**Hand-over after the visit to the automation rental firm**

The firm hires out equipment to stamping shops for weeks or months at a time. It wants a floor-standing six-axis robot arm that takes blanks from a stack, loads a press and clears it. Units change site often, are set up by whoever is free, and get driven into things. With similar customers we expect 400 a year. They want a middle-priced product.

What they need:

- Payload of 10 kg, gripper included, with its centre up to 80 mm ahead of the tool face.
- Reach of 1.67 m from the turning axis to the wrist centre.
- Stack and press may stand almost anywhere round the arm: at least 300 degrees of turn at the base.
- A 120 degree swing, loaded and at full reach, in 1.5 s.
- Repeatability of 0.1 mm.
- At most 220 kg, lifted from a single hook.
- Their floor plates have M16 anchors on a 304 mm square.
- Their grippers follow ISO 9409-1-50-7-M6.
- Air at 6 bar and eight control wires for the gripper should come up through the arm.
- All lines from the control cabinet, which is a separate order, plug in at the foot.
- Indoor press shops with dust and metal slivers: IP40.
- After six months in store without power, the arm must still know its position.
- If a bad program drives an axis past its travel, cheap parts may suffer, but the arm must be back at work the same day. Whatever wears, ages or gets hit is changed with the arm standing on its plate.

We have our own machining, grinding, sheet-metal, welding and paint shops. Regular suppliers cover forgings, castings in iron and light metals, extrusions, mouldings, gears, heat treatment, electronics and drive components.

**Design reasoning**

**What 10 kg at 1.67 m asks of each joint**

The worst case for the shoulder is the arm stretched out level. I estimate 39 kg for the upper arm, 21 for the elbow, 14 for the forearm and 3 for the wrist. The shoulder then holds (39 × 0.36 + 21 × 0.72 + 14 × 1.2 + 3 × 1.5 + 10 × 1.7) × 9.81, about 660 N m. The elbow holds about 190 N m. The payload's centre lies 200 mm from the bend axis, which makes 20 N m there, and the wrist's own weight adds between 1 and 2.

For the swing, the inertia about the base axis is about 100 kg m², more than a third of it from the payload at 1.87 m.

**Two nearly equal links, on one side of each other**

The shoulder stands 170 mm ahead of the turning axis. The upper arm is 720 long, and the wrist centre lies 765 ahead of the elbow and 150 above it, which is 780 in a straight line. Together they reach 1,670 mm. Nearly equal links keep the dead area near the base small.

The upper arm could be a fork round the elbow, but that needs a second bearing at each end and blocks the forearm as it folds. I put the arm on one side and the motors on the other. The price is a twist of about 54 N m (48 kg at 115 mm), so the arm is a box section, closed over its middle.

The elbow motor could sit at the shoulder and drive through a link. At the elbow its 4.5 kg costs only 32 N m of shoulder torque, and a parallel link can't cover the 235 degrees of travel that I want. The motor goes on the elbow axis. A balancing spring is left out too, as the shoulder drive holds the load alone.

**Drives for the three big axes**

Repeatability rules out worm gears, so the big axes get cycloidal reducers whose own bearings carry the links.

- Base: a 4.8 N m motor through 80/22 teeth and 32.54 to 1 gives 118 to 1, and 450 N m after losses. A 120 degree swing in 1.5 s at 145 deg/s leaves 0.67 s for each ramp, which takes about 380 N m for the arm and some 50 more for the drive's own rotor and gears. The drive gives 1,200 at peak.
- Shoulder: 5.7 N m × 171 gives 780 N m after losses, against 660.
- Elbow: 3.2 N m × 126 gives 320 N m, against 190.

**Three motors for the wrist**

Roll, bend and flange use strain-wave units. The bend and flange motors could stand behind the elbow and drive through nested shafts, at the cost of more gears and more play. Lying crosswise in the forearm, 440 and 540 mm ahead, the two 1.3 kg motors load the elbow with 12.5 N m. Each drives one side of the fork by belt. A mitre pair on the bend axis turns the flange drive forwards, so bending also turns the flange a little and the controller corrects it.

The bend unit is rated at 24 N m, the roll unit at 39 and the flange unit at 16. The roll unit only turns the forearm. A crossed roller bearing of 80 × 120 × 16 carries it, and bears 42.1 kN × 49.5 mm, or 2,080 N m, against 640 at the elbow's peak torque.

The wrist body is held to the bend output by six M5 screws on a 27 circle. At 10 kN each and a friction of 0.12 they hold 97 N m, against a peak of 54.

**Cables through 340 degrees**

A hose looped outside the base would snag on presses and fall short of the turn. The base reducer is therefore hollow, with a steel tube of 44 bore for a harness 28 across. Its 700 mm of free length twists 170 degrees each way, or 243 degrees a metre, and the leads are made for 360. At the roll axis 580 mm of lead does the same, in a coil and through a 24 bore tube.

The harness passes the upper arm in a conduit. The wrist's leads unplug in the elbow's tail, so the forearm comes off with its own wiring. At the foot a box takes two multipole plugs, the gripper lead and the air.

One AA lithium cell backs up the encoders. At 0.3 mA its 2.4 Ah last 8,000 hours, or eleven months. It screws out of the side of the box while the controller is on.

**Running into the end of travel**

The turret carries a steel pin in a polyurethane sleeve, which meets a tooth of the base 0.75 degrees past the range. The peak torque of 1,200 N m puts 8.2 kN on it. At a lever of 33 mm that is about 260 MPa in the 22 mm pin. A crash at full speed bends it. Its seat is 46 wide and the sleeve 32, so once two screws are out, a pin bent by up to 7 mm can be drawn out upwards. How far the arm's 320 J at full speed bend it is to be worked out; if further, the pin or its seat must grow.

Shoulder and elbow have lugs that swing between polyurethane blocks, met 2.5 degrees past the range.

**Castings, plates and turned parts at 400 a year**

Welded links would need jigs, stress relief and a lot of fitting. Die-casting tools don't pay at this volume. Sand patterns do, and cores give the hollow shapes.

- Base: cast iron. The deck is 21 mm thick under the reducer and 25 just beside it, tapering to 15 at the drum, as it takes the whole tilting moment.
- Turret and upper arm: ductile iron.
- Elbow, forearm, side covers and wrist body: aluminium A356, because mass out there loads every joint behind it.

The reducers' pilot seats in the iron castings, and the elbow's paired seats, are ground after milling. Flat parts are laser cut: plates, covers, the elbow stop. Hubs, flanges and shafts are turned. Motors, reducers, belts, bearings, mitre gears, seals and plugs are bought.

**The foot and the hook**

The anchors lie 215 mm from the axis, which leaves room for a drum of 360. The shoulder's peak torque of 1,950 N m alone puts about 3.2 kN on each of two anchors.

An M12 eye on the elbow's tail, rated at 340 kg, carries the arm with the upper arm upright and the forearm level. Steadying lines are tied round the upper arm. The turret has no eyes for them, as someone would hang the arm from those and tip it.

**Building and servicing it**

The turret with its base reducer is bolted to the base from below, so changing that reducer means lifting the arm off its plate. Then come the base motor, the shoulder drive and the upper arm. Elbow and forearm are built on benches and bolted on. The tested harnesses follow, before the forearm and the tail are closed.

Belts sit behind screwed covers, and their motors slide on slotted plates to set the tension. Pairs of 3 mm holes across each joint take a pin gauge, which restores zero after an encoder was unplugged.

**Check against the brief**

The changes I call for aren't in the model below yet; all but the service stand hold up its release.

- Payload: met. Of the axes that hold it up, the bend axis is closest to its limit, at about 21 of 24 N m.
- Reach: met, 1,670 mm.
- Turn: met, 340 degrees against 300.
- Swing: met by calculation, with about 430 N m against 450 rated and 1,200 at peak; to be timed.
- Repeatability: to be tested. No axis has an encoder at its output.
- Mass: met, about 185 kg by estimate against 220.
- Single hook: met on rating, 185 kg on an eye for 340; how plumb the arm hangs is to be tested.
- Anchors: met, four 18 mm holes on a 304 mm square.
- Tool pattern: met, with the standard's 31.5 centring recess. The output screws stand under its floor on a 23.5 circle, and the flange unit is ordered with threads to suit; on a 30 circle their counterbores would break the recess's wall by 3 mm. Eight M4 at 6 kN each and a friction of 0.12 hold 68 N m, against a peak of 34. The O-ring inside them is 13 wide, to leave them room.
- Air and wires: met as far as the elbow's tail. Missed beyond it, where they run outside for about 1 m. Both must go on through the roll axis to ports near the wrist, with couplings in the tail so that the forearm still comes off; their fit in tail and tube is to be tried.
- Plugs at the foot: met, with power, encoders, gripper lead and air all in the box.
- IP40: to be tested.
- Six months in store: met by calculation with a fresh cell.
- Overrun: the base needs a new pin after a crash, and whether the bent one comes out is still open. The shoulder blocks take an estimated 120 J at half height against 118, which is thin; the elbow's take 75 against 60. The motors' rotors, taken as plain cylinders, add about 29 and 21 J. While the blocks give by 14 mm, the weight adds up to 64 and 26 (585 N m at a lever of 127 mm, and 190 at 102). That makes 211 at the shoulder and 107 at the elbow, before any push from the drives, so the target is missed on both. Both pairs of blocks must grow. Their size, with the drives' push counted in, and the room for it are to be worked out, as the elbow's stop clears the conduit's boss by only 6 mm. All three stops must then be tested. Roll and bend have no hard stops, so there the target is missed too, and software alone protects them. Each must get one with a cheap buffer, at some cost in travel; how much, and where the stops find room, is to be worked out. The flange has none either, but no lead of the arm crosses it, so an overrun can only wind up the gripper's own hose and lead.
- Repair in place: met for stop blocks, belts and cell, and for the motors and the other five reducers, which all sit above the foot. Not shown for a bent base pin. Missed for the base reducer, whose screws are reached only from below; to be tested for the main harness, which is clipped inside the foot. I must ask the rental firm whether the arm may come off its plate for that reducer. The job needs a stand to bolt the foot to, so that nobody works under a hung arm; the hook stays on, because the arm tips over once the reducer's screws are out.
- Price: not costed; the sum for 400 a year is due before release.

Two more points remain. The bend motor runs at its limit of 5,000 rpm at 300 deg/s, and in some poses the links meet before the elbow's travel ends. Where they touch changes with the pose, so no pad would cover it. The controller must bar those poses, which isn't set up yet, and what a touch at speed would break has to be worked out first.

design.py (build123d, millimetres) builds the pieces and their assembly, and ends with product, the parts list, where each made piece names the folder of its shop programs. Its other words: bodies: what moves as one, the first standing still; joins: how the copies of a body hold; joints: a tree, each at 0 in the pose drawn; couples: gears, screws, belts and cables; cables: drawn only; order: each copy with the way it comes from, and how far; show: about six seconds of the product at work; stands: false if it is held, hung or bolted down; mounted: what a wall, door or bench holds; yearly: how many are made in a year; spec: the ratings, loads, sizes and flows of such a product; drives: what moves each axis; tools: tool points with their payload. Part 1 of 4:

FILE: design.py
"""Six-axis press-tending arm, 10 kg payload, 1.67 m reach. The arm reaches toward -y; its motors stand on +x."""
import functools
import math
from collections import namedtuple

from build123d import *


# ---------------------------------------------------------------- axes and pose
SHOULDER_OUT, SHOULDER_UP = 170, 452
ARM_LENGTH, ELBOW_OFFSET, FOREARM_LENGTH, FLANGE_OUT = 720, 150, 765, 120
LEAN, RAISE, BEND = 26.5, 14, 60  # upper arm back from upright, forearm above level, wrist down
J2_RANGE, J3_RANGE = (-60, 140), (-155, 80)  # from an upright arm, and from a forearm square to it

ARM = Pos(0, -SHOULDER_OUT, SHOULDER_UP) * Rot(-LEAN, 0, 0)  # on J2, z along the upper arm
FORE = Pos((ARM * Pos(0, 0, ARM_LENGTH)).position) * Rot(-RAISE, 0, 0) * Pos(0, 0, ELBOW_OFFSET)  # on J4 over J3, -y ahead
WRIST = FORE * Pos(0, -FOREARM_LENGTH, 0) * Rot(BEND, 0, 0)  # on the wrist centre, -y toward the flange

CUT, KEEP = Mode.SUBTRACT, Mode.INTERSECT
DRAFT = math.tan(math.radians(1.5))


# ---------------------------------------------------------------- work planes and features
def up(z, x=0, y=0):
    return Plane((x, y, z), (1, 0, 0), (0, 0, 1))


def down(z, x=0, y=0):
    return Plane((x, y, z), (1, 0, 0), (0, 0, -1))


def right(x, y=0, z=0):
    return Plane((x, y, z), (0, 1, 0), (1, 0, 0))


def left(x, y=0, z=0):
    return Plane((x, y, z), (0, -1, 0), (-1, 0, 0))


def ahead(h, x=0, z=0):
    """Looks toward -y, h in front of the origin."""
    return Plane((x, -h, z), (1, 0, 0), (0, -1, 0))


def behind(h, x=0, z=0):
    return Plane((x, -h, z), (-1, 0, 0), (0, 1, 0))


def polar(r, angle):
    return r * math.cos(math.radians(angle)), r * math.sin(math.radians(angle))


def ring(pcd, count, start=0):
    return [polar(pcd / 2, start + 360 * k / count) for k in range(count)]


def corners(x, y):
    return [(x, y), (-x, y), (-x, -y), (x, -y)]


def outline(points, plane=Plane.XY):
    """A flat face through points (u, v); a third number rounds that corner."""
    with BuildSketch(mode=Mode.PRIVATE) as sketch:
        Polygon(*[p[:2] for p in points], align=None)
        for u, v, *radius in points:
            if radius:
                fillet(sketch.vertices().sort_by_distance((u, v, 0))[0], radius[0])
    return plane * sketch.sketch.face()


def turn(profile, plane=Plane.XY, mode=Mode.ADD):
    """Revolves a profile of (radius, height) about the plane's normal."""
    section = outline(profile, Plane(plane.origin, plane.x_dir, -plane.y_dir))
    revolve(section, Axis(plane.origin, plane.z_dir), mode=mode)


def rod(d, start, end, plane=Plane.XY, mode=Mode.ADD):
    turn([(0, start), (d / 2, start), (d / 2, end), (0, end)], plane, mode)


def prism(points, start, end, plane=Plane.XY, mode=Mode.ADD):
    extrude(outline(points, plane.offset(start)), end - start, dir=plane.z_dir, mode=mode)


def box(u0, u1, v0, v1, r=None):
    return [(u, v, r) if r else (u, v) for u, v in ((u0, v0), (u1, v0), (u1, v1), (u0, v1))]


def blend(sections, ruled=False, mode=Mode.ADD):
    add(Solid.make_loft([s.outer_wire() if isinstance(s, Face) else s for s in sections], ruled), mode=mode)


def chain(runs, place):
    """A closed wire of lines (two points), arcs ("arc" and three points) and splines; place(u, v) puts a point in space."""
    edges = []
    for run in runs:
        points = [Vector(*place(*p)) for p in run if p != "arc"]
        edges.append(Edge.make_three_point_arc(*points) if run[0] == "arc" else Edge.make_spline(points) if len(points) > 2 else Edge.make_line(*points))
    return Wire(edges)


def slab(runs, x0, x1, mode=Mode.ADD):
    """A side profile (y, z) extruded along x."""
    extrude(Face(chain(runs, lambda y, z: (x0, y, z))), x1 - x0, dir=(1, 0, 0), mode=mode)


# ---------------------------------------------------------------- holes and seats; each plane lies on the face and looks out of it
PITCH = {3: 0.5, 4: 0.7, 5: 0.8, 6: 1, 8: 1.25, 10: 1.5, 12: 1.75, 16: 1.5, 20: 1.5, 32: 1.5}
CLEAR = {3: 3.4, 4: 4.5, 5: 5.5, 6: 6.6, 8: 9, 10: 11, 16: 18}
POINT = math.tan(math.radians(20))  # cone of a 140 degree drill
LEAD_IN = 0.5
FIT = 0.03  # clearance of a pilot, taken off the shaft
WIDE_FIT = 0.034  # the same on the reducers' pilots over 110 across, which are h7
MILLED_FIT = 0.08  # clearance in a seat that is too wide for the boring head, and is finished with an end mill
PRESS, LIGHT_PRESS = 0.03, 0.02  # interference of a bearing ring in aluminium, and on steel
Holes = namedtuple("Holes", "plane spots d depth kind through sink", defaults=("plain", True, None))  # sink: a counterbore (d, depth)
Seat = namedtuple("Seat", "plane steps")  # steps: (diameter, depth), the widest first


def tapped(plane, spots, m, depth, through=False):
    return Holes(plane, spots, m, depth, "tapped", through)


def passing(plane, spots, m, depth, sink=None):
    return Holes(plane, spots, CLEAR[m], depth, sink=sink)


def reamed(plane, spots, d, depth, through=False):
    return Holes(plane, spots, d, depth, "reamed", through)


def zero_mark(plane, depth=4, through=False):
    """One of a pair across a joint: the pins of a gauge enter both only at the joint's zero."""
    return Holes(plane, [(0, 0)], 3, depth, through=through)


def pilot_drill(holes):
    """Diameter and full depth of the drill that goes first."""
    if holes.kind == "tapped":
        return round(holes.d - PITCH[holes.d] + 0.001, 1), holes.depth + 2 * PITCH[holes.d]
    return (holes.d - 0.2, holes.depth + 1) if holes.kind == "reamed" else (holes.d, holes.depth)


def drill(*patterns):
    for holes in patterns:
        r, (d, deep) = holes.d / 2, pilot_drill(holes)
        mouth = [(holes.sink[0] / 2, 0.2), (holes.sink[0] / 2, -holes.sink[1]), (r, -holes.sink[1])] if holes.sink else [(r, 0.2)]
        floor = [(r, -holes.depth - 0.2), (0, -holes.depth - 0.2)] if holes.through else [(r, -holes.depth), (d / 2, -holes.depth), (d / 2, -deep), (0, -deep - POINT * d / 2)]
        with BuildPart(mode=Mode.PRIVATE) as hole:
            turn([(0, 0.2), *mouth, *floor])
        add([holes.plane.location * Pos(*spot) * hole.part for spot in holes.spots], mode=CUT)


def bore(*seats):
    """Stepped bores; every step has a lead-in."""
    for plane, steps in seats:
        profile, top = [(0, 0.2), (steps[0][0] / 2 + LEAD_IN, 0.2)], 0
        for d, depth in steps:
            profile += [(d / 2 + LEAD_IN, -top), (d / 2, -top - LEAD_IN), (d / 2, -depth)]
            top = depth
        turn([*profile, (0, -top)], plane, CUT)


def keyway(width, reach, start, end, plane=Plane.XY):
    prism(box(0, reach, -width / 2, width / 2), start, end, plane, CUT)


def keyseat(width, length, middle, floor):
    """A slot with round ends on the +x side of a shaft along z."""
    with BuildSketch(Plane((floor, 0, middle), (0, 0, 1), (1, 0, 0))) as slot:
        SlotOverall(length, width)
    extrude(slot.sketch, width, mode=CUT)


# ---------------------------------------------------------------- end stops: each lug of the upper arm swings between two buffers
# At half their height the blocks have taken 120 J (J2) and 75 J (J3); the stretched arm with its payload brings 118 and 60 at full speed, and with the motors' rotors and the weight 211 and 107, so the blocks must grow. The drives' peak torques put 16 MPa on them.
BUFFER_H, BUFFER_PLATE, OVERRUN = 28, 3, 2.5  # height with the steel plate; a buffer is met so many degrees past the range
Lug = namedtuple("Lug", "r x half deep wide screws")  # where it meets its buffers, and its half width there; the buffers' size along the radius and along the axis, and their screws
J2_LUG, J3_LUG = Lug(127, -29, 12, 22, 52, [(0, -16), (0, 16)]), Lug(102, -66, 19.5, 35, 20, [(-7, 0), (7, 0)])
J2_STOPS = [(90 + J2_RANGE[0] - OVERRUN, -1), (90 + J2_RANGE[1] + OVERRUN, 1)]  # where the lug points as it touches, and the side that the buffer is on
J3_STOPS = [(270 - J3_RANGE[1] - OVERRUN, -1), (270 - J3_RANGE[0] + OVERRUN, 1)]


def lug_half(lug, x):
    return lug.half + (lug.x - x) * DRAFT


def buffer_thread(level, lug, angle, side, lean=0):
    """level: the plane through the buffer, round the joint's axis; lean: the draft of the face that the buffer stands on."""
    at = level.rotated(level.z_dir * angle)
    return tapped(Plane(at.from_local_coords((lug.r, side * (lug.half + BUFFER_H))), at.x_dir, -side * at.y_dir - lean * at.z_dir), lug.screws, 4, 8.5)


# ---------------------------------------------------------------- base
DRUM_D, DRUM_TOP_D, DRUM_TOP = 360, 350, 146
FOOT, FOOT_T, FOOT_R = 364, 22, 36
NOTCH_AT, NOTCH_W, NOTCH_H = 146, 136, 11
PAD_Y, PAD_W, PAD_H = 186, 186, 136  # face under the whole rim of the connector box
BOX_END, BOX_W, BOX_LOW, BOX_TOP, BOX_END_TOP = 306, 176, 25, 134, 114


@functools.cache
def base_skin():
    with BuildPart() as skin:
        blend([outline(box(-h, h, -h, h, FOOT_R), up(z)) for z, h in ((0, FOOT / 2), (FOOT_T, FOOT / 2 - 0.6))])
        turn([(0, FOOT_T), (DRUM_D / 2, FOOT_T), (DRUM_TOP_D / 2, DRUM_TOP, 3), (0, DRUM_TOP)])
        blend([outline(box(-w, w, 100, PAD_Y, 2), up(z)) for z, w in ((0, PAD_W / 2), (PAD_H, PAD_W / 2 - 3))])
    return skin.part


@functools.cache
def box_skin(past=0):
    rows = [(PAD_Y - past, 0, BOX_TOP), (225, 1, 130), (265, 2, 123), (BOX_END + past, 3.5, BOX_END_TOP)]
    with BuildPart() as skin:
        blend([outline(box(-BOX_W / 2 + d, BOX_W / 2 - d, BOX_LOW + d, top, 12), ahead(-y)) for y, d, top in rows])
    return skin.part


# ---------------------------------------------------------------- turret
RING_D, RING_LOW, RING_TOP = 356, 149, 190
CONE_D, CONE_TOP = 240, 236
HUB_D, HUB_FACE = 226, -57
TURRET_WALL = 9
PIN_FACE = 176  # where the head of the J1 stop pin bears
# Sections of the swept ribs: x at the shoulder's height, lean of the section, radius round the shoulder, front edge and rear edge (y, z).
HORN = [
    (0, 0, 113, [(-176, 186), (-177, 240), (-196, 298), (-227, 348)], [(-19, 502), (53, 434), (116, 353), (161, 266), (176, 186)]),
    (38, 0.08, 110.5, [(-164, 186), (-167, 240), (-185, 299), (-219, 351)], [(-29, 498), (42, 432), (104, 352), (151, 266), (166, 186)]),
    (60, 0.14, 105, [(-147, 186), (-150, 240), (-170, 300), (-211, 353)], [(-40, 491), (29, 427), (89, 350), (135, 266), (149, 186)]),
    (76, 0.19, 91, [(-122, 186), (-130, 240), (-157, 303), (-200, 358)], [(-51, 483), (16, 422), (74, 348), (116, 266), (126, 186)]),
    (88, 0.20, 72, [(-104, 186), (-112, 240), (-141, 307), (-186, 366)], [(-66, 470), (1, 413), (58, 343), (97, 264), (106, 186)]),
]
CHEEK = [(122, 180), (119, 250), (112, 300), (98, 380), (78, 452), (46, 550), (33, 585)]  # the ribs' flank (x, z)
MOUTH_R = 73
MOUTH_FRONT = [(-66, 186), (-96, 243), (-129, 280), (-163, 321), (-205, 374)]
MOUTH_REAR = [(-54, 413), (-21, 354), (-2, 293), (9, 236), (13, 186)]
WEB_FRONT = [(-163, 186), (-164, 260), (-172, 310), (-196, 360)]
ZERO_PAD, STOP_PAD, ZERO_AT = 115.5, 139.5, -43  # how far the pads on the hub reach from its axis, and where the zero mark lies along it
SHOULDER = lambda x: right(x, -SHOULDER_OUT, SHOULDER_UP)
BULKHEAD = [(27, 186), (23, 250), (6, 325), (-24, 395), (-70, 460), (-130, 520)]


def round_shoulder(r, angle):
    y, z = polar(r, angle)
    return y - SHOULDER_OUT, z + SHOULDER_UP


def horn_section(x, lean, r, front, rear, wall=0):
    a, b, c = (round_shoulder(r - wall, angle) for angle in (205, 135, 72))
    front = [(y + wall * k, z + wall * j) for (y, z), (k, j) in zip(front, ((1, -0.3), (1, 0), (0.9, 0.45), (0.8, 0.6)))]
    rear = [(y - wall * k, z - wall * j) for (y, z), (k, j) in zip(rear, ((0.65, 0.8), (0.75, 0.65), (0.85, 0.55), (0.95, 0.35), (1, 0.3)))]
    plane = Plane((x, 0, SHOULDER_UP), (0, 1, 0), (1, 0, lean))
    runs = [[*front, a], ["arc", a, b, c], [c, *rear], [rear[-1], front[0]]]
    stretch = math.hypot(1, lean * 0.9)
    return chain(runs, lambda y, z: plane.from_local_coords((y, (z - SHOULDER_UP) * stretch)))


def flank(inset=0):
    """All that lies outside the ribs' flank."""
    curve = [(x - inset, z) for x, z in CHEEK]
    runs = [curve, [curve[-1], (200, 585)], [(200, 585), (200, 180)], [(200, 180), curve[0]]]
    return Solid.extrude(Face(chain(runs, lambda x, z: (x, -320, z))), (0, 640, 0))


@functools.cache
def turret_ring():
    with BuildPart() as part:
        turn([(0, RING_LOW), (RING_D / 2, RING_LOW), (RING_D / 2, RING_TOP), (CONE_D / 2, CONE_TOP), (0, CONE_TOP)])
        prism([(-200, 0), (200, 0), (200, CONE_TOP - 4.2), (0, CONE_TOP - 0.2), (-200, CONE_TOP - 4.2)], -200, 200, ahead(0), KEEP)  # draft of the top
    return part.part


@functools.cache
def turret_horn():
    with BuildPart() as horn:
        blend([horn_section(*row) for row in HORN])
        add(flank(), mode=CUT)
        turn([(0, HUB_FACE), (HUB_D / 2 - 1.5, HUB_FACE), (HUB_D / 2, 0), (0, 0)], SHOULDER(0))
        webs = []
        for x, d in ((HUB_FACE + 2, 1.5), (0, 0)):
            front, rear = [(y + d, z) for y, z in WEB_FRONT], [(y + 12 - d, z) for y, z in BULKHEAD]
            webs.append(chain([front, [front[-1], rear[-1]], rear[::-1], [rear[0], front[0]]], lambda y, z: (x, y, z)))
        blend(webs)
        blend([outline(box(d - 8, 8 - d, 100, ZERO_PAD - d, 2.5), SHOULDER(x)) for x, d in ((HUB_FACE + 2, 0.6), (-34, 0))])
        for angle, side in J2_STOPS:
            face, pads = lug_half(J2_LUG, 0) + BUFFER_H, []
            for x in (HUB_FACE + 2, 0):
                d = -x * DRAFT
                ramp = [(80, face + d), (STOP_PAD - d, face + d, 2.5), (STOP_PAD - d, face + 16 - d, 6), (96 - d, face + 34 - d, 2.5), (80, face + 34 - d)]
                pads.append(outline([(u, side * v, *r) for u, v, *r in ramp[::side]], SHOULDER(x).rotated((angle, 0, 0))))
            blend(pads)
    return horn.part


def turret_mouth(start, end):
    a, b, c = (round_shoulder(MOUTH_R, angle) for angle in (200, 120, 42))
    with BuildPart() as mouth:
        slab([[*MOUTH_FRONT, a], ["arc", a, b, c], [c, *MOUTH_REAR], [MOUTH_REAR[-1], MOUTH_FRONT[0]]], start, end)
    return mouth.part


# ---------------------------------------------------------------- upper arm
ARM_PARTING, ARM_FACE, ARM_SLOPE = -92, -65, 0.024  # widest line; the flat side at the shoulder, and how it falls away
SHOULDER_BOSS, ELBOW_BOSS, ELBOW_BOSS_D = -60, -58.5, 172
J2_LUG_TIP, J2_LUG_TOP, J3_LUG_TIP = J2_LUG.x + J2_LUG.wide / 2, 138, -52.5
WAIST = [(150, 12), (260, 3), (380, 0), (490, 0), (580, 7)]  # along the arm, and half width over the narrowest
CROWN = [(ARM_PARTING, 113, 58, 86), (-110, 108, 57, 83), (-128, 93, 54.5, 74), (-146, 69, 48, 56), (-161, 44, 35, 36)]  # x, shoulder radius, half waist, elbow radius


def arm_section(plane, low, waist, high):
    """The dumb-bell outline; the plane's v runs up the arm."""
    flare = max(0.1, (low - waist) / 55)
    side = [(waist + extra * flare, z) for z, extra in WAIST]
    lift, fall = 22 * flare, 12 * min(1, (high - waist) / 28)
    a, b = polar(low, lift), polar(high, -fall)
    b = (b[0], b[1] + ARM_LENGTH)
    at = lambda y, z: plane.from_local_coords((y, z))
    way = lambda y, z: at(y, z) - at(0, 0)
    sides = [Edge.make_spline([at(s * y, z) for y, z in (a, *side, b)], [way(s * y, z) for y, z in (polar(1, 90 + lift), polar(1, 90 - fall))]) for s in (1, -1)]
    ends = [Edge.make_three_point_arc(at(-p[0], p[1]), at(0, z), at(*p)) for p, z in ((a, -low), (b, ARM_LENGTH + high))]
    return Wire([ends[0], sides[0], ends[1], sides[1]])


@functools.cache
def arm_skin():
    _, low, waist, high = CROWN[0]
    flat = Plane((ARM_FACE, 0, 0), (0, 1, 0), (1, 0, ARM_SLOPE))
    with BuildPart() as skin:
        blend([arm_section(flat, low - 0.9, waist - 0.9, high - 0.9), arm_section(right(ARM_PARTING), low, waist, high)])
        fillet(skin.faces().filter_by(GeomType.PLANE).sort_by(Axis.X)[-1].edges(), 4)
        blend([arm_section(right(x), *sizes) for x, *sizes in CROWN])
        turn([(0, -80), (110.5, -80), (110, SHOULDER_BOSS), (0, SHOULDER_BOSS)], right(0))
        turn([(0, -90), (ELBOW_BOSS_D / 2 - 2, -90), (ELBOW_BOSS_D / 2 - 3, ELBOW_BOSS), (0, ELBOW_BOSS)], right(0, 0, ARM_LENGTH))
        elbow_lug = ((-84, 32, 584, 642, 8), (-76.5, lug_half(J3_LUG, -76.5), 600, 641, 4), (J3_LUG_TIP, lug_half(J3_LUG, J3_LUG_TIP), 602, 634, 3))
        shoulder_lug = [(x, lug_half(J2_LUG, x), ZERO_PAD + 2 + (x - ZERO_AT) * DRAFT, top, 3) for x, top in ((-72, 156), (-50, J2_LUG_TOP + 0.4), (J2_LUG_TIP, J2_LUG_TOP - 2))]
        for lug in (elbow_lug, shoulder_lug):
            blend([outline(box(-w, w, z0, z1, r), right(x)) for x, w, z0, z1, r in lug], ruled=True)
    return skin.part


# ---------------------------------------------------------------- elbow housing (h: how far ahead of the elbow axis)
ROLL_D, NECK_END, RING_END, COVE_R = 146, 196, 222, 104
CASE_FRONT, CASE_REAR, CASE_R, CASE_TIP, CASE_TIP_H = 150, 110, 76, 168, 35
TAIL_D, TAIL_END, TAIL_EDGE = 116, -130, 8
ELBOW_D, ELBOW_LEFT, ELBOW_RIGHT = 180, -50, 34


@functools.cache
def elbow_skin():
    with BuildPart() as skin:
        brackets = []
        for x, r, rib in ((ELBOW_LEFT, ELBOW_D / 2 - 1.5, 124), (0, ELBOW_D / 2, 127), (8, ELBOW_D / 2 - 0.5, 126), (ELBOW_RIGHT, ELBOW_D / 2 - 8, 116)):
            a, b, c = ((y, z - ELBOW_OFFSET) for y, z in (polar(r, 186), polar(r, 270), polar(r, 20)))
            top, rear = (-rib - 12, -25), (r - 38, -22)
            brackets.append(chain([[top, (-r - 13 - (rib - r - 34) / 3, -100), a], ["arc", a, b, c], [c, rear], [rear, top]], lambda y, z: (x, y, z)))
        blend(brackets, ruled=True)
        with BuildPart(mode=CUT):  # the web is sunk between its two ribs
            blend([outline([(-70 - d, -145), (-83 - d, -100), (-110 - d, -15), (28 + d, -15), (68 + d, -135)], right(x)) for x, d in ((0, 0), (ELBOW_RIGHT + 1, 3))])
            turn([(0, -20), (ELBOW_D / 2 - 3, -20), (ELBOW_D / 2 - 10, 40), (0, 40)], right(0, 0, -ELBOW_OFFSET), CUT)
        with BuildLine(mode=Mode.PRIVATE) as side:
            Polyline((ROLL_D / 2, -NECK_END), (0, -NECK_END), (0, -TAIL_END), (TAIL_D / 2 - TAIL_EDGE, -TAIL_END))
            TangentArc((TAIL_D / 2 - TAIL_EDGE, -TAIL_END), (TAIL_D / 2, -TAIL_END - TAIL_EDGE), tangent=(1, 0))
            Polyline((TAIL_D / 2, -TAIL_END - TAIL_EDGE), (TAIL_D / 2, -CASE_REAR + 5), (CASE_R - 4, -CASE_REAR - 1), (CASE_R + 1, -CASE_REAR - 6), (CASE_R + 1, -CASE_FRONT + 4))
            Spline((CASE_R + 1, -CASE_FRONT + 4), (75, -172), (ROLL_D / 2, -NECK_END), tangents=((0, -1), (0, -1)))
        revolve(Face(side.wire()), Axis.Y)
        rows = ((0, CASE_R - 2, 3.4, -5), (20, CASE_R - 3, 3, -4.5), (CASE_TIP - 3, CASE_TIP_H + 1, 0, -1.5), (CASE_TIP, CASE_TIP_H - 2, -2.5, 2.5))
        blend([outline(box(-CASE_FRONT - front, -CASE_REAR - rear, -z, z, 5), right(x)) for x, z, front, rear in rows], ruled=True)
        with BuildPart():  # cove between the belt case and the neck
            with BuildLine(mode=Mode.PRIVATE) as cove:
                Polyline((74, -178), (60, -178), (60, -147), (COVE_R, -147), (COVE_R, -150.8))
                RadiusArc((COVE_R, -150.8), (74, -178), -33)
            revolve(Face(cove.wire()), Axis.Y)
            blend([outline([(20, -z), (120, 25.5 - z), (120, z - 25.5), (20, z)], ahead(h)) for h, z in ((146, 72.5), (180, 62))], mode=KEEP)
    return skin.part


# ---------------------------------------------------------------- forearm, covers and wrist
FORE_START, FORE_FLANGE, POCKET_END = 234, 248, 290
POCKET_W, POCKET_R, POCKET_FLOOR = 88, 6.5, 51
FORE_H, FORE_SIDE, FORK_GAP, FORK_START = 96, 74, 84, 698
COVER_REAR, COVER_TOP = 350, 90
GASKET_T, GASKET_GAP = 1, 0.8  # the sheet, and what the screws squeeze it to
COVER_FACE = FORE_SIDE + GASKET_GAP
NUB_AT = 46  # nose screw, ahead of the bend axis
BARREL_D, WRIST_NECK_D, WRIST_SEAT, WRIST_SIDE, WRIST_PAD = 92, 80, 66, FORK_GAP / 2 - 1, 42.5


def stadium(plane, inset=0, rear=0):
    """The outline of a side cover."""
    r, end = FORE_H / 2 - inset, -COVER_REAR - rear
    a, b = (-FOREARM_LENGTH, r), (-FOREARM_LENGTH, -r)
    c, d, e, f = (-420, -r), (end, -r + 8), (end, r - 8), (-420, r)
    runs = [["arc", a, (-FOREARM_LENGTH - r, 0), b], [b, c], ["arc", c, ((end - 420) / 2, -r + 2), d], [d, e], ["arc", e, ((end - 420) / 2, r - 2), f], [f, a]]
    return chain(runs, lambda y, z: plane.from_local_coords((y, z)))


@functools.cache
def forearm_skin():
    side = FORE_SIDE
    with BuildPart() as skin:
        extrude(Face(stadium(right(-side))), 2 * side, dir=(1, 0, 0))
        rows = ((COVER_REAR, side, FORE_H / 2 - 8), (320, 64, FORE_H / 2 - 7), (POCKET_END - 4, 52, FORE_H / 2 - 6))
        blend([outline(box(-w, w, -z, z), ahead(h)) for h, w, z in rows], ruled=True)
        with BuildLine(mode=Mode.PRIVATE) as cone:
            Polyline((40, -490), (0, -490), (0, -FORE_START), (ROLL_D / 2, -FORE_START), (ROLL_D / 2, -FORE_FLANGE - 6))
            Spline((ROLL_D / 2, -FORE_FLANGE - 6), (69.5, -295), (58, -375), (40, -490))
        revolve(Face(cone.wire()), Axis.Y)
        for way in (1, -1):
            turn([(0, way * side), (5, way * side), (5, way * (side - 12)), (1, way * (side - 21)), (0, way * (side - 21))], right(0, -FOREARM_LENGTH - NUB_AT))
        plan = [(-FORK_GAP / 2, 830), (-FORK_GAP / 2, FORK_START), (-30, 630), (30, 630), (FORK_GAP / 2, FORK_START), (FORK_GAP / 2, 830)]
        with BuildPart(mode=CUT):
            prism([(x, -h) for x, h in plan], -55, 55)
            prism([(-638, -50), (-690, -10), (-690, 10), (-638, 50), (-840, 50), (-840, -50)], -50, 50, right(0), KEEP)
    return skin.part


def forearm_pockets():
    with BuildPart() as pockets:
        for angle in range(0, 360, 90):
            plane = Plane((0, 0, 0), (0, -1, 0), (math.cos(math.radians(angle)), 0, math.sin(math.radians(angle))))
            prism(box(FORE_FLANGE, POCKET_END, -POCKET_W / 2, POCKET_W / 2, POCKET_R), POCKET_FLOOR, 90, plane)
    return pockets.part


@functools.cache
def cover_skin(wall=0, past=0):
    rows = [(COVER_FACE - past, 0, 0), (FORE_SIDE + 5, 0.3 if past else 0.8, 0.5 if past else 2), (COVER_TOP - 3, 11, 13), (COVER_TOP, 19, 24)]
    with BuildPart() as skin:
        blend([stadium(right(x - (wall if k > 1 else 0)), 1 + inset + wall * (1.3 if k < 2 else 0.6), rear + wall * 1.3) for k, (x, inset, rear) in enumerate(rows)], ruled=True)
    return skin.part


@functools.cache
def wrist_skin():
    r, side, seat = BARREL_D / 2, WRIST_SIDE, WRIST_SEAT
    with BuildPart() as skin:
        turn([(0, -side), (r, -side), (r, -15, 1), (r - 2, -13), (r - 2, 11), (r, 13, 1), (r, side), (0, side)], right(0))
        turn([(0, 10), (30, 10), (36, 40), (WRIST_NECK_D / 2, 54), (WRIST_NECK_D / 2, seat), (0, seat)], ahead(0))
        for way in (1, -1):  # a pad above and below the neck; the upper one has the zero mark of J6
            prism(box(-13, 13, way * 32, way * WRIST_PAD, 2), 50, 62, ahead(0))
    return skin.part


# ================================================================ bought units
# ---------------------------------------------------------------- cycloidal reducers: z = 0 on the output face, +z toward the motor
Cycloid = namedtuple("Cycloid", "od body out length under over pcd count m out_pcd out_count bore ratio")
RV1 = Cycloid(222, 176, 150, 68, 35, 55, 204, 8, 8, 110, 9, 61, 32.54)
RV2 = Cycloid(189, 160, 140, 74, 34, 54, 174, 16, 8, 100, 12, 34, 171)
RV3 = Cycloid(159, 130, 118, 66, 22, 43, 145, 12, 6, 88, 9, 34, 126)
RV1_AT, RV2_AT, RV3_AT = 94, -108, -73  # where the output faces lie
CARRIER_M, DOWEL_D, DOWEL_L = 10, 8, 16
CORD, GROOVE_W, GROOVE_DEPTH = 2, 2.8, 1.55  # O-rings, squeezed by 22%
GEAR_MODULE, CENTRE_TEETH, PINION_TEETH, BACKLASH = 2, 80, 22, 0.1
GEAR_KEY = (6, 12.3)  # keyway width and reach on a 19 shaft, DIN 6885
J1_MOTOR_ANGLE = 101.25
J1_PORT = (41.5, 150)  # radius and angle at which grease enters under the J1 carrier


def case_spots(unit):
    return ring(unit.pcd, unit.count, J1_MOTOR_ANGLE + 22.5 if unit is RV1 else 15)


def carrier_spots(unit):
    return ring(unit.out_pcd, unit.out_count, 90)


def dowel_spot(unit):
    return [polar(unit.out_pcd / 2 if unit is RV1 else 30, -90)]


def carrier_seal(unit):
    """Lies inside the bolt circle, so that no screw hole passes it by."""
    return 92 if unit is RV1 else 40


def case_seal(unit):
    return unit.body + {RV1: 8, RV2: -2 * CORD, RV3: 2}[unit]


def pilot_seal(unit):
    """The J2 flange is too narrow for a groove; its O-ring sits on the pilot, here."""
    return unit.over + 8


def groove_radii(inner):
    return inner / 2 - 0.3, inner / 2 - 0.3 + GROOVE_W


def seal_groove(inner, z, way, plane=Plane.XY):
    turn(box(*groove_radii(inner), z - way, z + way * GROOVE_DEPTH), plane, CUT)


def make_cycloid_case(unit):
    r, body, rim = unit.out / 2 + 0.3, unit.body / 2 - WIDE_FIT / 2, unit.od / 2 - WIDE_FIT / 2
    with BuildPart() as case:
        turn([(r, 6), (body, 6), (body, unit.under), (rim, unit.under), (rim, unit.over - 0.5), (rim - 0.5, unit.over), (body, unit.over), (body, unit.length - 1), (body - 1, unit.length),
              (r, unit.length), (r, unit.length - 12), (r + 3, unit.length - 12), (r + 3, 16), (r, 16)])
        drill(passing(up(unit.over), case_spots(unit), unit.m, unit.over - unit.under))
        if unit is RV2:
            turn(box(unit.body / 2 - GROOVE_DEPTH, rim, pilot_seal(unit) - GROOVE_W / 2, pilot_seal(unit) + GROOVE_W / 2), mode=CUT)
        else:
            seal_groove(case_seal(unit), unit.over, -1)
    return case.part


def make_cycloid_carrier(unit):
    r = unit.out / 2 - WIDE_FIT / 2
    with BuildPart() as carrier:
        turn([(0, 0), (r - 0.5, 0), (r, 0.5), (r, 16.05), (r + 3.25, 16.05), (r + 3.25, unit.length - 12.05), (r, unit.length - 12.05), (r, unit.length - 2), (0, unit.length - 2)])
        rod(unit.bore, 38 if unit is RV1 else -1, unit.length, mode=CUT)
        if unit is RV1:
            rod(53, -1, 39, mode=CUT)
            rod(88, -1, 1, mode=CUT)
            drill(Holes(down(0), flipped(up(0), down(0), ring(76, 3, J1_PORT[1])), 8, unit.length - 2))  # the ways past the three cranks
        drill(tapped(down(0), flipped(up(0), down(0), carrier_spots(unit)), CARRIER_M, 20))
        drill(reamed(down(0), flipped(up(0), down(0), dowel_spot(unit)), DOWEL_D, DOWEL_L / 2 + 0.2))
        seal_groove(carrier_seal(unit), 0, 1)
    return carrier.part


def flipped(source, target, spots):
    """Spots of one plane as another, parallel one sees them."""
    seen = [target.to_local_coords(source.from_local_coords(spot)) for spot in spots]
    return [(round(p.X, 3), round(p.Y, 3)) for p in seen]


def involute(module, teeth, backlash):
    """The outline of a 20 degree spur gear, with a tooth on +x."""
    pitch = module * teeth / 2
    base, tip, root = pitch * math.cos(math.radians(20)), pitch + module, pitch - 1.25 * module
    roll = lambda r: math.tan(a := math.acos(min(1, base / r))) - a
    half = lambda r: math.degrees((math.pi * module / 2 - backlash) / (2 * pitch) + roll(pitch) - roll(r))
    radii = [root + (tip - root) * k / 6 for k in range(7)]
    runs = []
    for k in range(teeth):
        at = 360 * k / teeth
        rise, fall = [polar(r, at - half(r)) for r in radii], [polar(r, at + half(r)) for r in radii[::-1]]
        runs += [rise, [rise[-1], fall[0]], fall, [fall[-1], polar(root, at + 360 / teeth - half(root))]]
    return Face(chain(runs, lambda x, y: (x, y, 0)))


def make_centre_gear():
    with BuildPart() as gear:
        turn([(26.5, 38.05), (30.45, 38.05), (30.45, 67), (33, 67), (33, 86), (30 + LIGHT_PRESS / 2, 86), (30 + LIGHT_PRESS / 2, 95.5), (29.5, 96), (26.5, 96)])
        extrude(Pos(0, 0, 71) * Rot(0, 0, J1_MOTOR_ANGLE) * involute(GEAR_MODULE, CENTRE_TEETH, BACKLASH), 12, dir=(0, 0, 1))
        rod(53, 60, 90, mode=CUT)
    return gear.part


def make_input_gear(length):
    """Sits on the motor's shaft, z as the motor's; its teeth mesh inside the reducer."""
    with BuildPart() as gear:
        turn([(BIG.shaft / 2, BIG.shoulder), (16, BIG.shoulder), (16, 52), (13, 55), (13, length), (5.5, length), (5.5, BIG.shaft_l + 8), (3.3, BIG.shaft_l + 8), (3.3, BIG.shaft_l + 0.5),
              (BIG.shaft / 2, BIG.shaft_l + 0.5)])
        keyway(*GEAR_KEY, 0, BIG.shaft_l)
        with BuildSketch(up(length - 14)) as gaps:
            with PolarLocations(13, 14):
                Circle(1.6)
        extrude(gaps.sketch, 14, mode=CUT)
    return gear.part


# ---------------------------------------------------------------- strain-wave units: z = 0 behind the flange, +z toward the output
Wave = namedtuple("Wave", "od flange pcd count body length out out_z out_pcd out_count out_m out_depth pilot pilot_l")
SW17 = Wave(79, 10, 71, 8, 63, 35, 52, 37, 27, 6, 5, 8.5, 48, 4)
SW17_FLANGE = SW17._replace(out_pcd=23.5, out_count=8, out_m=4)  # the same with the output holes of the tool flange
SW25 = Wave(107, 9, 96, 12, 86, 18, 76, 21, 57, 12, 4, 6, 80, 27.5)
SW25_BORE, SW25_END, SW25_END_D, SW25_END_PCD = 29, -33.5, 42, 35.5
SW17_BORE, BEND_DOWEL_D, BEND_DOWEL_L, BEND_DOWEL_AT = 13, 4, 12, 22.5  # the pilot bore (H7) in the output, and the dowel of J5
ROLL_RATIO, BEND_RATIO, FLANGE_RATIO = 50, 100, 50


def output_threads(unit):
    return tapped(up(unit.out_z), ring(unit.out_pcd, unit.out_count, 90), unit.out_m, unit.out_depth)


def make_wave_case(unit):
    hole, cup = (17.7, 31.5) if unit is SW25 else (12, 21.5)
    r, body, pilot = unit.out / 2 + 0.05, unit.body / 2 - FIT / 2, unit.pilot / 2 - FIT / 2
    with BuildPart() as case:
        turn([(hole, -unit.pilot_l), (pilot - 0.5, -unit.pilot_l), (pilot, 0.5 - unit.pilot_l), (pilot, 0), (unit.od / 2, 0), (unit.od / 2, unit.flange - 0.5), (unit.od / 2 - 0.5, unit.flange),
              (body, unit.flange), (body, unit.length - 0.7), (body - 0.7, unit.length), (r, unit.length), (r, unit.length - 4), (r + 2, unit.length - 4), (r + 2, unit.length - 10),
              (cup + 0.1, unit.length - 10), (cup + 0.1, 2 - unit.pilot_l), (hole, 2 - unit.pilot_l)])
        drill(passing(up(unit.flange), ring(unit.pcd, unit.count, 180 / unit.count), 4, unit.flange))
        if unit is SW17:  # between the screws, where the unit's own hold it together
            drill(Holes(up(unit.flange), ring(unit.pcd, unit.count), 3, 3, through=False))
    return case.part


def make_wave_output(unit):
    """Flexspline cup with its output hub."""
    hole, cup = (17.7, 31.5) if unit is SW25 else (SW17_BORE / 2, 21.5)
    r, floor = unit.out / 2 - FIT / 2, unit.length - 9.95
    with BuildPart() as output:
        turn([(cup - 1, 3 - unit.pilot_l), (cup, 3 - unit.pilot_l), (cup, floor), (r + 2, floor), (r + 2, unit.length - 4.05), (r, unit.length - 4.05), (r, unit.out_z - 0.5), (r - 0.5, unit.out_z),
              (hole, unit.out_z), (hole, floor - 2), (cup - 1, floor - 2)])
        drill(output_threads(unit))
        if unit is SW17:
            drill(reamed(up(unit.out_z), [(-BEND_DOWEL_AT, 0)], BEND_DOWEL_D, BEND_DOWEL_L / 2 + 0.2))
    return output.part


def make_roll_wave_generator():
    with BuildPart() as shaft:
        turn([(SW25_BORE / 2, SW25_END), (SW25_END_D / 2 - FIT / 2, SW25_END), (SW25_END_D / 2 - FIT / 2, -SW25.pilot_l - 0.1), (17.65, -SW25.pilot_l - 0.1), (17.65, -24), (30.45, -24),
              (30.45, -13), (17.65, -13),
              (17.65, 19), (SW25_BORE / 2, 19)])
        drill(tapped(down(SW25_END), ring(SW25_END_PCD, 6), 3, 6))
    return shaft.part


def make_bend_wave_generator():
    """With its own keyed input shaft and bearings."""
    with BuildPart() as shaft:
        turn([(2, -18.7), (4.7, -18.7), (5, -18.4), (5, -6.5), (7, -6.5), (7, -4), (11.95, -4), (11.95, -1.95), (20.45, -0.45), (20.45, 8), (6.45, 8), (6.45, 30), (0, 30), (0, -7), (2, -7)])
        keyseat(3, 10, -12.6, 3.2)
    return shaft.part


def make_flange_wave_generator():
    with BuildPart() as plug:
        turn([(5, -0.5), (20.45, -0.5), (20.45, 8), (10, 8), (10, 12), (5, 12)])
        keyway(3, 6.4, -1, 13)
    return plug.part


# ---------------------------------------------------------------- servo motors: z = 0 on the flange, the shaft along +z, the plugs toward -y
Servo = namedtuple("Servo", "frame corner pilot pcd m flange shaft shaft_l shoulder stator brake cap end rotor")
BIG = Servo(110, 145, 95, 130, 8, 14, 19, 45, 5, 82, 117, 68, 164, 56)
MID = Servo(100, 132, 80, 115, 8, 14, 19, 45, 5, 94, 112, 70, 137, 50)
SMALL = Servo(60, 80, 50, 70, 5, 7, 14, 27.7, 4, 62, 88, 54, 108, 28)
POWER_PLUG = {BIG: (0, -110, -82), MID: (0, -61, -82), SMALL: (0, -35, -45)}
ENCODER_PLUG = {BIG: (0, -47, -138), MID: (0, -60, -126), SMALL: (0, -35, -80)}


def servo_section(motor, ribs=True):
    half, notch = motor.frame / 2, motor.pcd / 2 * math.sqrt(0.5) - 0.95 * motor.m
    with BuildSketch(mode=Mode.PRIVATE) as section:
        Rectangle(motor.frame, motor.frame)
        if motor is BIG:
            Circle(58, mode=KEEP)
            with PolarLocations(58, 20, 9):
                Rectangle(9 if ribs else 3, 5, mode=CUT)
        else:
            with Locations(*corners(half + 2, half + 2)):
                RectangleRounded(2 * (half + 2 - notch), 2 * (half + 2 - notch), motor.m * 0.8, mode=CUT)
            if motor is MID and ribs:
                with PolarLocations(half, 4), Locations(*[(0, v) for v in (-28, -22, 22, 28)]):
                    Rectangle(4, 2.5, mode=CUT)
    return section.sketch


def make_servo_stator(motor):
    with BuildPart() as stator:
        with BuildSketch() as flange:
            Rectangle(motor.frame, motor.frame)
            Circle(motor.corner / 2, mode=KEEP)
        extrude(flange.sketch, -motor.flange)
        extrude(servo_section(motor), motor.stator, dir=(0, 0, -1))
        r, end = motor.pilot / 2, 3 if motor is SMALL else 5
        turn([(0, 0), (r - FIT / 2, 0), (r - FIT / 2, end - 0.5), (r - 0.5, end), (r - 5, end), (r - 5, end - 1), (0, end - 1)])
        rod(motor.shaft + 6.1, -20, 10, mode=CUT)
        rod(motor.rotor + 1, -motor.stator, -motor.flange - 2, mode=CUT)
        drill(passing(up(0), ring(motor.pcd, 4, 45), motor.m, motor.flange))
        if motor is SMALL:
            prism(box(-8, 8, -39.5, -29, 2), -53, -37)  # where the power lead leaves
    return stator.part


def motor_seal(motor):
    """Diameter and depth of the recess for the O-ring round a motor's pilot."""
    return motor.pilot + 2 * GROOVE_W, GROOVE_DEPTH


def make_servo_rotor(motor):
    r, neck = motor.shaft / 2, motor.shaft / 2 + 3
    thread = 4 if motor is SMALL else 6
    with BuildPart() as rotor:
        turn([(0, motor.shaft_l), (r - 0.5, motor.shaft_l), (r, motor.shaft_l - 0.5), (r, motor.shoulder), (neck, motor.shoulder), (neck, -motor.flange - 2.05),
              (motor.rotor / 2, -motor.flange - 2.05),
              (motor.rotor / 2, 0.05 - motor.stator), (r, 0.05 - motor.stator), (r, -motor.stator - 10), (motor.rotor / 2, -motor.stator - 10), (motor.rotor / 2, -motor.stator - 14),  # brake disc
              (4, -motor.stator - 14), (4, -motor.brake - 6), (12, -motor.brake - 6), (12, -motor.brake - 7.5), (0, -motor.brake - 7.5)])  # code disc
        drill(tapped(up(motor.shaft_l), [(0, 0)], thread, 3.4 * thread))
        keyseat(*((5, 16, 16, r - 3) if motor is SMALL else (6, 25, 26, r - 3.5)))
    return rotor.part


def make_servo_brake(motor):
    """The rear shield with the spring-applied brake; on the large motors it carries the power plug."""
    with BuildPart() as brake:
        extrude(Pos(0, 0, -motor.stator) * servo_section(motor, motor is BIG), motor.brake - motor.stator, dir=(0, 0, -1))
        rod(motor.shaft + 0.1, -motor.stator - 10, 0, mode=CUT)
        rod(motor.rotor + 1, -motor.stator - 14.1, -motor.stator - 9.9, mode=CUT)
        rod(8.2, -motor.brake, 0, mode=CUT)
        if motor is not SMALL:
            for x, y in ring(motor.cap + 14, 4, 45):  # screws of the shield
                rod(7, -motor.brake - 3, -motor.brake + 1, up(0, x, y))
        if motor is BIG:
            turn([(0, 50), (13, 50), (13, 62), (10, 62), (10, 72), (12, 72), (12, 84), (10, 84), (10, 110), (0, 110)], ahead(0, 0, -106))
            turn([(0, -142), (12, -142), (13, -141), (13, -126), (11.5, -126), (11.5, -92), (8, -82), (0, -82)], up(0, 0, -110))
        if motor is MID:
            prism(box(-22, 22, -104, -60, 4), 50.05, 72, ahead(0))
            prism(box(-22, 22, -104, -95, 4), 48, 52, ahead(0))
            turn([(0, 70), (10, 70), (10, 89), (8, 91), (0, 91)], ahead(0, 0, -82))
    return brake.part


def make_servo_encoder(motor):
    """The cap with the encoder's reading head and plug."""
    with BuildPart() as cap:
        if motor is SMALL:
            prism([p for x, y in corners(1, 1) for p in [(27 * x, 16 * y), (16 * x, 27 * y)][::x * y]], -motor.end, -motor.brake)
            prism(box(-7, 7, -39, -30.05, 2), -94, -73)
            prism(box(-7, 7, -32, -25), -94, -89)
        else:
            turn([(0, -motor.brake), (motor.cap / 2, -motor.brake), (motor.cap / 2, -motor.end, 5 if motor is BIG else 2), (0, -motor.end)])
            prism(box(-11, 11, -10, 10, 3), 28, 40 if motor is BIG else 52, ahead(0, 0, ENCODER_PLUG[motor][2]))
            turn([(0, 38), (9, 38), (9, 8 - ENCODER_PLUG[motor][1] - 2), (7, 8 - ENCODER_PLUG[motor][1]), (0, 8 - ENCODER_PLUG[motor][1])], ahead(0, 0, ENCODER_PLUG[motor][2]))
        if motor is MID:  # sinks for the cap's screws
            drill(Holes(down(-motor.end), ring(motor.cap - 14, 2), 4, 1, through=False))
        rod(motor.cap - 8, 3 - motor.end, -motor.brake, mode=CUT)
        rod(motor.cap - 6, -motor.brake - 10.5, -motor.brake - 9)  # the encoder's board
    return cap.part


# ---------------------------------------------------------------- belts and mitre gears
BELT_PITCH, BELT_W, BELT_LAND, BELT_BACK = 5, 9, 0.57, 1.17  # HTD 5M
BELT_TOOTH = [(0.58, 1.94), (1.07, 1.61), (1.44, 0.97), (1.8, 0)]  # half width and height, from the crest to the land
SMALL_TEETH, ROLL_TEETH = 20, 36
ROLL_CENTRES, BEND_CENTRES, FLANGE_CENTRES = 129.37, 225, 325  # belts of 400, 550 and 750
MITRE_TEETH, MITRE_BACK, MITRE_SCREW = 24, 24, 20  # module 1; z = 0 at the apex


def pitch_radius(teeth):
    return teeth * BELT_PITCH / (2 * math.pi)


def make_belt(first, second, centres):
    """Round a pulley on the origin and one on +x."""
    r1, r2 = pitch_radius(first), pitch_radius(second)
    a = math.asin((r1 - r2) / centres)
    run, wrap1, wrap2 = centres * math.cos(a), r1 * (math.pi / 2 + a), r2 * (math.pi / 2 - a)
    half = wrap1 + run + wrap2

    def point(s, h):
        side, s = math.copysign(1, s), abs(s)
        if s < wrap1:
            return -(r1 + h) * math.cos(s / r1), side * (r1 + h) * math.sin(s / r1)
        if s < wrap1 + run:
            return (r1 + h) * math.sin(a) + (s - wrap1) * math.cos(a), side * ((r1 + h) * math.cos(a) - (s - wrap1) * math.sin(a))
        return centres + (r2 + h) * math.cos((half - s) / r2), side * (r2 + h) * math.sin((half - s) / r2)

    count = round(2 * half / BELT_PITCH)
    tooth = [*[(-u, depth) for u, depth in BELT_TOOTH[::-1]], *BELT_TOOTH]
    inside = [point((k * 2 * half / count + u + half) % (2 * half) - half, 0.06 - BELT_LAND - depth) for k in range(count) for u, depth in tooth]
    p, q, r, s = (point(v, BELT_BACK) for v in (-wrap1, wrap1, wrap1 + run, -wrap1 - run))
    back = chain([["arc", p, point(0, BELT_BACK), q], [q, r], ["arc", r, point(half, BELT_BACK), s], [s, p]], lambda x, y: (x, y, -BELT_W / 2))
    with BuildPart() as belt:
        extrude(Face(back, [Wire.make_polygon([(x, y, -BELT_W / 2) for x, y in inside])]), BELT_W, dir=(0, 0, 1))
    return belt.part


def make_mitre_gear():
    r, lean = MITRE_TEETH / 2, math.sqrt(0.5)
    flank = [(1.05, -1.4), (0.95, -0.6), (0.72, 0), (0.3, 0.95)]  # half width, height over the pitch cone
    profile = [*flank, *[(-w, h) for w, h in flank[::-1]]]
    tooth = Solid.make_loft([Wire.make_polygon([(k * (r + h * lean), k * w, k * (r - h * lean)) for w, h in profile]) for k in (0.72, 1)], True)
    with BuildPart() as gear:
        root = (r - 1.25 * lean, r + 1.25 * lean)
        turn([(4, 0.72 * root[1] + 0.5), (0.72 * root[0] - 0.5, 0.72 * root[1] + 0.5), (0.72 * root[0], 0.72 * root[1]), root, (9, root[1] + root[0] - 9), (9, MITRE_BACK), (4, MITRE_BACK)])
        add([Rot(0, 0, 360 * k / MITRE_TEETH) * tooth for k in range(MITRE_TEETH)])
        rod(4, 3, 10, right(0, 0, MITRE_SCREW), CUT)
    return gear.part


# ---------------------------------------------------------------- standard parts
CAP_HEAD = {3: (5.5, 2.5), 4: (7, 3), 5: (8.5, 4), 6: (10, 5), 8: (13, 6), 10: (16, 8), 12: (18, 10)}  # ISO 4762: head, key
GROMMET_D, CONDUIT_D, CONDUIT_BORE = 22, 28, 24
BEARINGS = {"6001": (12, 28, 8), "6812": (60, 78, 10), "crossed": (80, 120, 16)}


def hex_socket(key, top, depth):
    prism(ring(key / math.cos(math.pi / 6), 6), top - depth, top + 1, mode=CUT)

@functools.cache
def make_screw(standard, m, length):
    head, key = CAP_HEAD[m]
    tip = [(0, -length), (0.4 * m, -length), (m / 2, 0.1 * m - length), (m / 2, 0)]
    with BuildPart() as screw:
        if standard == "ISO4762":
            turn([*tip, (head / 2, 0), (head / 2, 0.9 * m), (head / 2 - 0.1 * m, m), (0, m)])
            hex_socket(key, m, 0.55 * m)
        else:
            turn([*tip, (0.95 * m, 0), (0.95 * m, 0.08 * m), (0.72 * m, 0.38 * m), (0.4 * m, 0.55 * m), (0, 0.55 * m)])
            hex_socket(0.62 * m, 0.55 * m, 0.33 * m)
    return screw.part


def make_set_screw(m, length):
    with BuildPart() as screw:
        turn([(0, -length), (m / 2 - 0.7, -length), (m / 2, 0.7 - length), (m / 2, 0), (0, 0)])
        hex_socket(m / 2, 0, m / 2)
    return screw.part


def make_shaft_bearing_ring(outer):
    d, od, width = BEARINGS["6001"]
    with BuildPart() as part:
        turn([(8.75, 0), (od / 2, 0, 0.3), (od / 2, width, 0.3), (8.75, width)] if outer else box(d / 2, 8.55, 0, width))
    return part.part


THIN_PITCH, THIN_BALL, THIN_BALLS = 69, 4.5, 28


def make_large_bearing_ring(outer):
    d, od, width = BEARINGS["6812"]
    inside, outside = (THIN_PITCH + 0.6 * THIN_BALL, od) if outer else (d, THIN_PITCH - 0.6 * THIN_BALL)
    with BuildPart() as part:
        with BuildSketch(Plane.XZ):
            with Locations(((inside + outside) / 4, width / 2)):
                Rectangle((outside - inside) / 2, width)
            chamfer(vertices(), 0.04 * width)
            with Locations((THIN_PITCH / 2, width / 2)):
                Circle(0.52 * THIN_BALL, mode=CUT)
        revolve(axis=Axis.Z)
        for z in (0.6, width - 1.2) if outer else ():  # its two seals
            turn(box((THIN_PITCH - 0.6 * THIN_BALL) / 2 + 0.1, inside / 2 + 0.5, z, z + 0.6))
    return part.part


def make_crossed_bearing_ring(outer):
    d, od, width = BEARINGS["crossed"]
    pitch, track, edge, middle = 49.5, 4.3, 0.8, width / 2
    if outer:
        half = [(pitch + 0.25 + track, middle), (pitch + 0.25, middle - track), (pitch + 0.25, 0), (od / 2 - edge, 0), (od / 2, edge)]
    else:
        half = [(pitch + track, middle), (pitch, middle - track), (pitch - 0.25, middle - track), (pitch - 0.25, 0), (d / 2 + edge, 0), (d / 2, edge)]
    with BuildPart() as part:
        turn([*half, *[(r, width - z) for r, z in half[:0:-1]]])
    return part.part


def make_large_bearing_balls():
    width = BEARINGS["6812"][2]
    with BuildPart() as balls:
        with BuildSketch(Plane.XZ):  # the cage
            with Locations((THIN_PITCH / 2, width / 2 + 0.2 * THIN_BALL)):
                Rectangle(0.35 * THIN_BALL, 0.8 * THIN_BALL)
        revolve(axis=Axis.Z)
        with Locations((0, 0, width / 2)), PolarLocations(THIN_PITCH / 2, THIN_BALLS):
            Sphere(THIN_BALL / 2)
    return balls.part


def make_o_ring(inner):
    with BuildPart() as part:
        Torus((inner + CORD) / 2, CORD / 2)
    return part.part


def make_lip_seal():
    """Its open side, below, faces the grease."""
    with BuildPart() as seal:
        turn([(25, 3), (27, 6.5), (27, 8), (36.15, 8), (36.15, 0), (34, 0), (34, 6), (29, 6), (28, 1), (25, 2)])
    return seal.part


def make_key(width, length):
    """DIN 6885 A."""
    with BuildPart() as key:
        with BuildSketch():
            SlotOverall(length, width)
        extrude(amount=width)
        chamfer(key.edges().filter_by(Plane.XY), 0.2 if width < 4 else 0.3)
    return key.part


def make_dowel(d, length):
    with BuildPart() as pin:
        turn([(0, 0), (d / 2 - d / 16, 0), (d / 2, d / 8), (d / 2, length - d / 8), (d / 2 - d / 16, length), (0, length)])
    return pin.part


DIAMOND_LAND, DIAMOND_FLANK = 2, 30  # width of the two lands, and angle of the flanks


def make_diamond_pin():
    """Clocks a reducer's carrier, which its pilot centres. The round half is pressed into the casting with the lands, on x, square to the line to the pilot;
    along that line the head leaves its hole 0.06 each way."""
    shank, r, half, land = (DOWEL_D + LIGHT_PRESS) / 2, (DOWEL_D - FIT) / 2, DOWEL_L / 2, DIAMOND_LAND / 2
    slope = math.tan(math.radians(DIAMOND_FLANK))
    ridge = land + slope * math.sqrt(r * r - land * land)
    with BuildPart() as pin:
        turn([(0, 0), (shank - LEAD_IN, 0), (shank, 1), (shank, half - 0.5), (r, half - 0.2), (r, DOWEL_L - 1), (r - LEAD_IN, DOWEL_L), (0, DOWEL_L)])
        for side in (1, -1):
            flanks = [(-r, ridge - slope * r), (0, ridge), (r, ridge - slope * r), (r, DOWEL_D), (-r, DOWEL_D)]
            prism([(side * x, side * y) for x, y in flanks], half, DOWEL_L, mode=CUT)
    return pin.part


def make_circlip():
    with BuildPart() as clip:
        turn(box(11.9, 14.7, 0, 1.2))
        prism(box(8, 16, -2, 2), -1, 2, mode=CUT)
    return clip.part


def make_washer(inside, outside, thickness):
    with BuildPart() as washer:
        turn(box(inside / 2, outside / 2, 0, thickness))
    return washer.part


def make_nut(m, across, height):
    with BuildPart() as nut:
        prism(ring(across / math.cos(math.pi / 6), 6), 0, height)
        rod(m, 0, height, mode=CUT)
    return nut.part


EYE_BOLTS = {12: (20.5, 30, 12)}  # DIN 580: length of the shank, collar and bore of the ring, thickness of the ring


def make_eye_bolt(m):
    length, d, thick = EYE_BOLTS[m]
    with BuildPart() as eye:
        turn([(0, -length), (m / 2 - 0.9, -length), (m / 2, 0.9 - length), (m / 2, 0), (d / 2, 0), (d / 2, 0.36 * thick), (0.28 * thick, 0.8 * thick), (0, 0.8 * thick)])
        with Locations(Location((0, 0, d / 2 + thick), (90, 0, 0))):
            Torus((d + thick) / 2, thick / 2)
    return eye.part


def make_grease_nipple():
    with BuildPart() as nipple:
        turn([(0, -5.5), (2.4, -5.5), (3, -4.9), (3, 3), (2.45, 4.4), (2.45, 5.8), (3.25, 6.8), (3.25, 7.9), (1.6, 10.5), (0, 10.5)])
        prism(ring(7 / math.cos(math.pi / 6), 6, 30), 0, 3)
        rod(2.5, -5.5, 3, mode=CUT)
    return nipple.part


def make_grease_plug():
    with BuildPart() as plug:
        turn([(0, -6), (2.4, -6), (3, -5.4), (3, 0), (0, 0)])
        hex_socket(3, 0, 3)
    return plug.part


def make_grease_union():
    """M10 below z = 0; it takes a nipple outside and a 6 mm tube inside."""
    with BuildPart() as union:
        prism(ring(16.1, 6, 30), 1, 9)
        turn([(0, -18), (4.2, -18), (4.2, -11), (5, -10), (5, 1), (0, 1)])
        turn([(0, 9), (3, 9), (3, 2), (2, 2), (2, -8), (3, -8), (3, -18), (0, -18)], mode=CUT)
    return union.part


def make_grease_elbow():
    """M6 below z = 0; the tube leaves along +x."""
    with BuildPart() as elbow:
        prism(ring(10.4, 6, 30), 0, 4)
        rod(6, -5, 0)
        rod(9, 4, 14)
        rod(10, 0, 17, right(0, 0, 10))
        rod(3, -5, 11, mode=CUT)
        turn([(0, 0), (1.5, 0), (1.5, 6), (3, 6), (3, 17), (0, 17)], right(0, 0, 10), CUT)
    return elbow.part


PIN_D, SLEEVE_D, SLEEVE_H = 22, 32, 20  # the stop of J1


def make_stop_sleeve():
    with BuildPart() as sleeve:
        turn(box(PIN_D / 2 - 0.2, SLEEVE_D / 2, 0, SLEEVE_H))
    return sleeve.part


def buffer_holes(lug):
    return passing(up(BUFFER_H), lug.screws, 4, BUFFER_H, (7.5, BUFFER_H - BUFFER_PLATE))


def make_buffer(lug):
    """A polyurethane block on a steel plate; the heads of its screws bear on the plate."""
    with BuildPart() as buffer:
        prism(box(-lug.deep / 2, lug.deep / 2, -lug.wide / 2, lug.wide / 2, 3), 0, BUFFER_H)
        fillet(buffer.edges().group_by(Axis.Z)[-1], 1)
        drill(buffer_holes(lug))
    return buffer.part


def make_standoff():
    with BuildPart() as post:
        prism(ring(6.35, 6), 0, 8)
        rod(3, -6, 0)
        rod(3, 2, 8, mode=CUT)
    return post.part


def make_socket():
    """A round multipole socket, shell size 24, with a square flange, which lies on z = 0."""
    with BuildPart() as socket:
        prism(box(-21.5, 21.5, -21.5, 21.5, 4), 0, 3)
        turn([(0, -16), (19, -16), (19, 18), (17, 18), (17, 8), (0, 8)])
        prism(box(-1.5, 1.5, 15.5, 17.5), 8, 18)  # key
        drill(passing(up(3), corners(SOCKET_HOLES, SOCKET_HOLES), 3, 3))
    return socket.part


def make_small_socket():
    """M16 x 1.5 below z = 0, where it also grips its leads."""
    with BuildPart() as socket:
        prism(ring(20.8, 6, 30), 0, 4)
        turn([(0, -16), (6.5, -16), (6.5, -8), (8, -8), (8, 12), (6.5, 12), (6.5, 6), (0, 6)])
        prism(box(-1, 1, 5.5, 7), 6, 12)  # key
    return socket.part


PLUG_OUTLET = (-19, 0, 17)


def make_angled_plug():
    """Screws onto a small socket; its two leads leave toward -x."""
    with BuildPart() as plug:
        turn([(8, 5), (9.5, 5), (9.5, 13), (8, 13), (8, 21, 1.5), (0, 21), (0, 12), (8, 12)])
        prism(box(-7, 7, -3.8, 3.8, 3), 0, -PLUG_OUTLET[0], left(0, 0, PLUG_OUTLET[2]))
    return plug.part


# Two-row connectors of 3 mm pitch, z = 0 on the front of the 2 mm sheet that the socket snaps into. The wider plug is 19 x 10.5 over its latch, and passes the guard tube beside the three other leads.
FLAT_HALF = {"power": 3.5, "signal": 9.5}  # half the width of 4 and of 12 ways
FLAT_H, FLAT_SHEET, FLAT_EAR, FLAT_BACK, FLAT_FRONT, FLAT_END = 8, 2, 1.8, -12, 7, 18


def flat_nose(half, play=0):
    """One corner is cut off as a key."""
    u, v = half - 1 + play, FLAT_H / 2 - 1 + play
    return [(-u, -v), (u - 1.5, -v), (u, 1.5 - v), (u, v), (-u, v)]


def make_flat_socket(half):
    h, ear = FLAT_H / 2, half + FLAT_EAR
    with BuildPart() as socket:
        prism(box(-half, half, -h, h), FLAT_BACK, FLAT_FRONT)
        prism(box(-ear - 1.5, ear + 1.5, -h, h), -FLAT_SHEET - 1, -FLAT_SHEET)
        prism(box(0.1 - ear, ear - 0.1, -h, h), -FLAT_SHEET, -0.4)
        for s in (1, -1):
            prism([(s * u, z) for u, z in ((half, FLAT_FRONT), (half, FLAT_FRONT - 1), (ear - 0.3, 0), (ear + 0.5, 0), (half + 0.8, FLAT_FRONT))], -2, 2, ahead(0))
        prism([(h, FLAT_FRONT - 0.5), (h, FLAT_FRONT - 2.5), (h + 0.6, FLAT_FRONT - 2.5)], -1.5, 1.5, right(0))  # the latch's catch
        prism(flat_nose(half, 0.1), 0, FLAT_FRONT, mode=CUT)
    return socket.part


def make_flat_plug(half):
    h, hook = FLAT_H / 2, FLAT_FRONT - 2.5
    with BuildPart() as plug:
        prism(flat_nose(half), 0.2, FLAT_FRONT)
        prism(box(-half, half, -h, h), FLAT_FRONT, FLAT_END)
        prism([(h + 0.1, hook), (h + 0.9, hook), (h + 0.9, FLAT_END - 6), (h, FLAT_END - 6), (h, FLAT_END - 5), (h + 1.5, FLAT_END - 5), (h + 1.5, FLAT_END - 1), (h + 2.5, FLAT_END - 1),
               (h + 1.7, hook - 2), (h + 1, hook - 2)], -1.5, 1.5, right(0))
    return plug.part
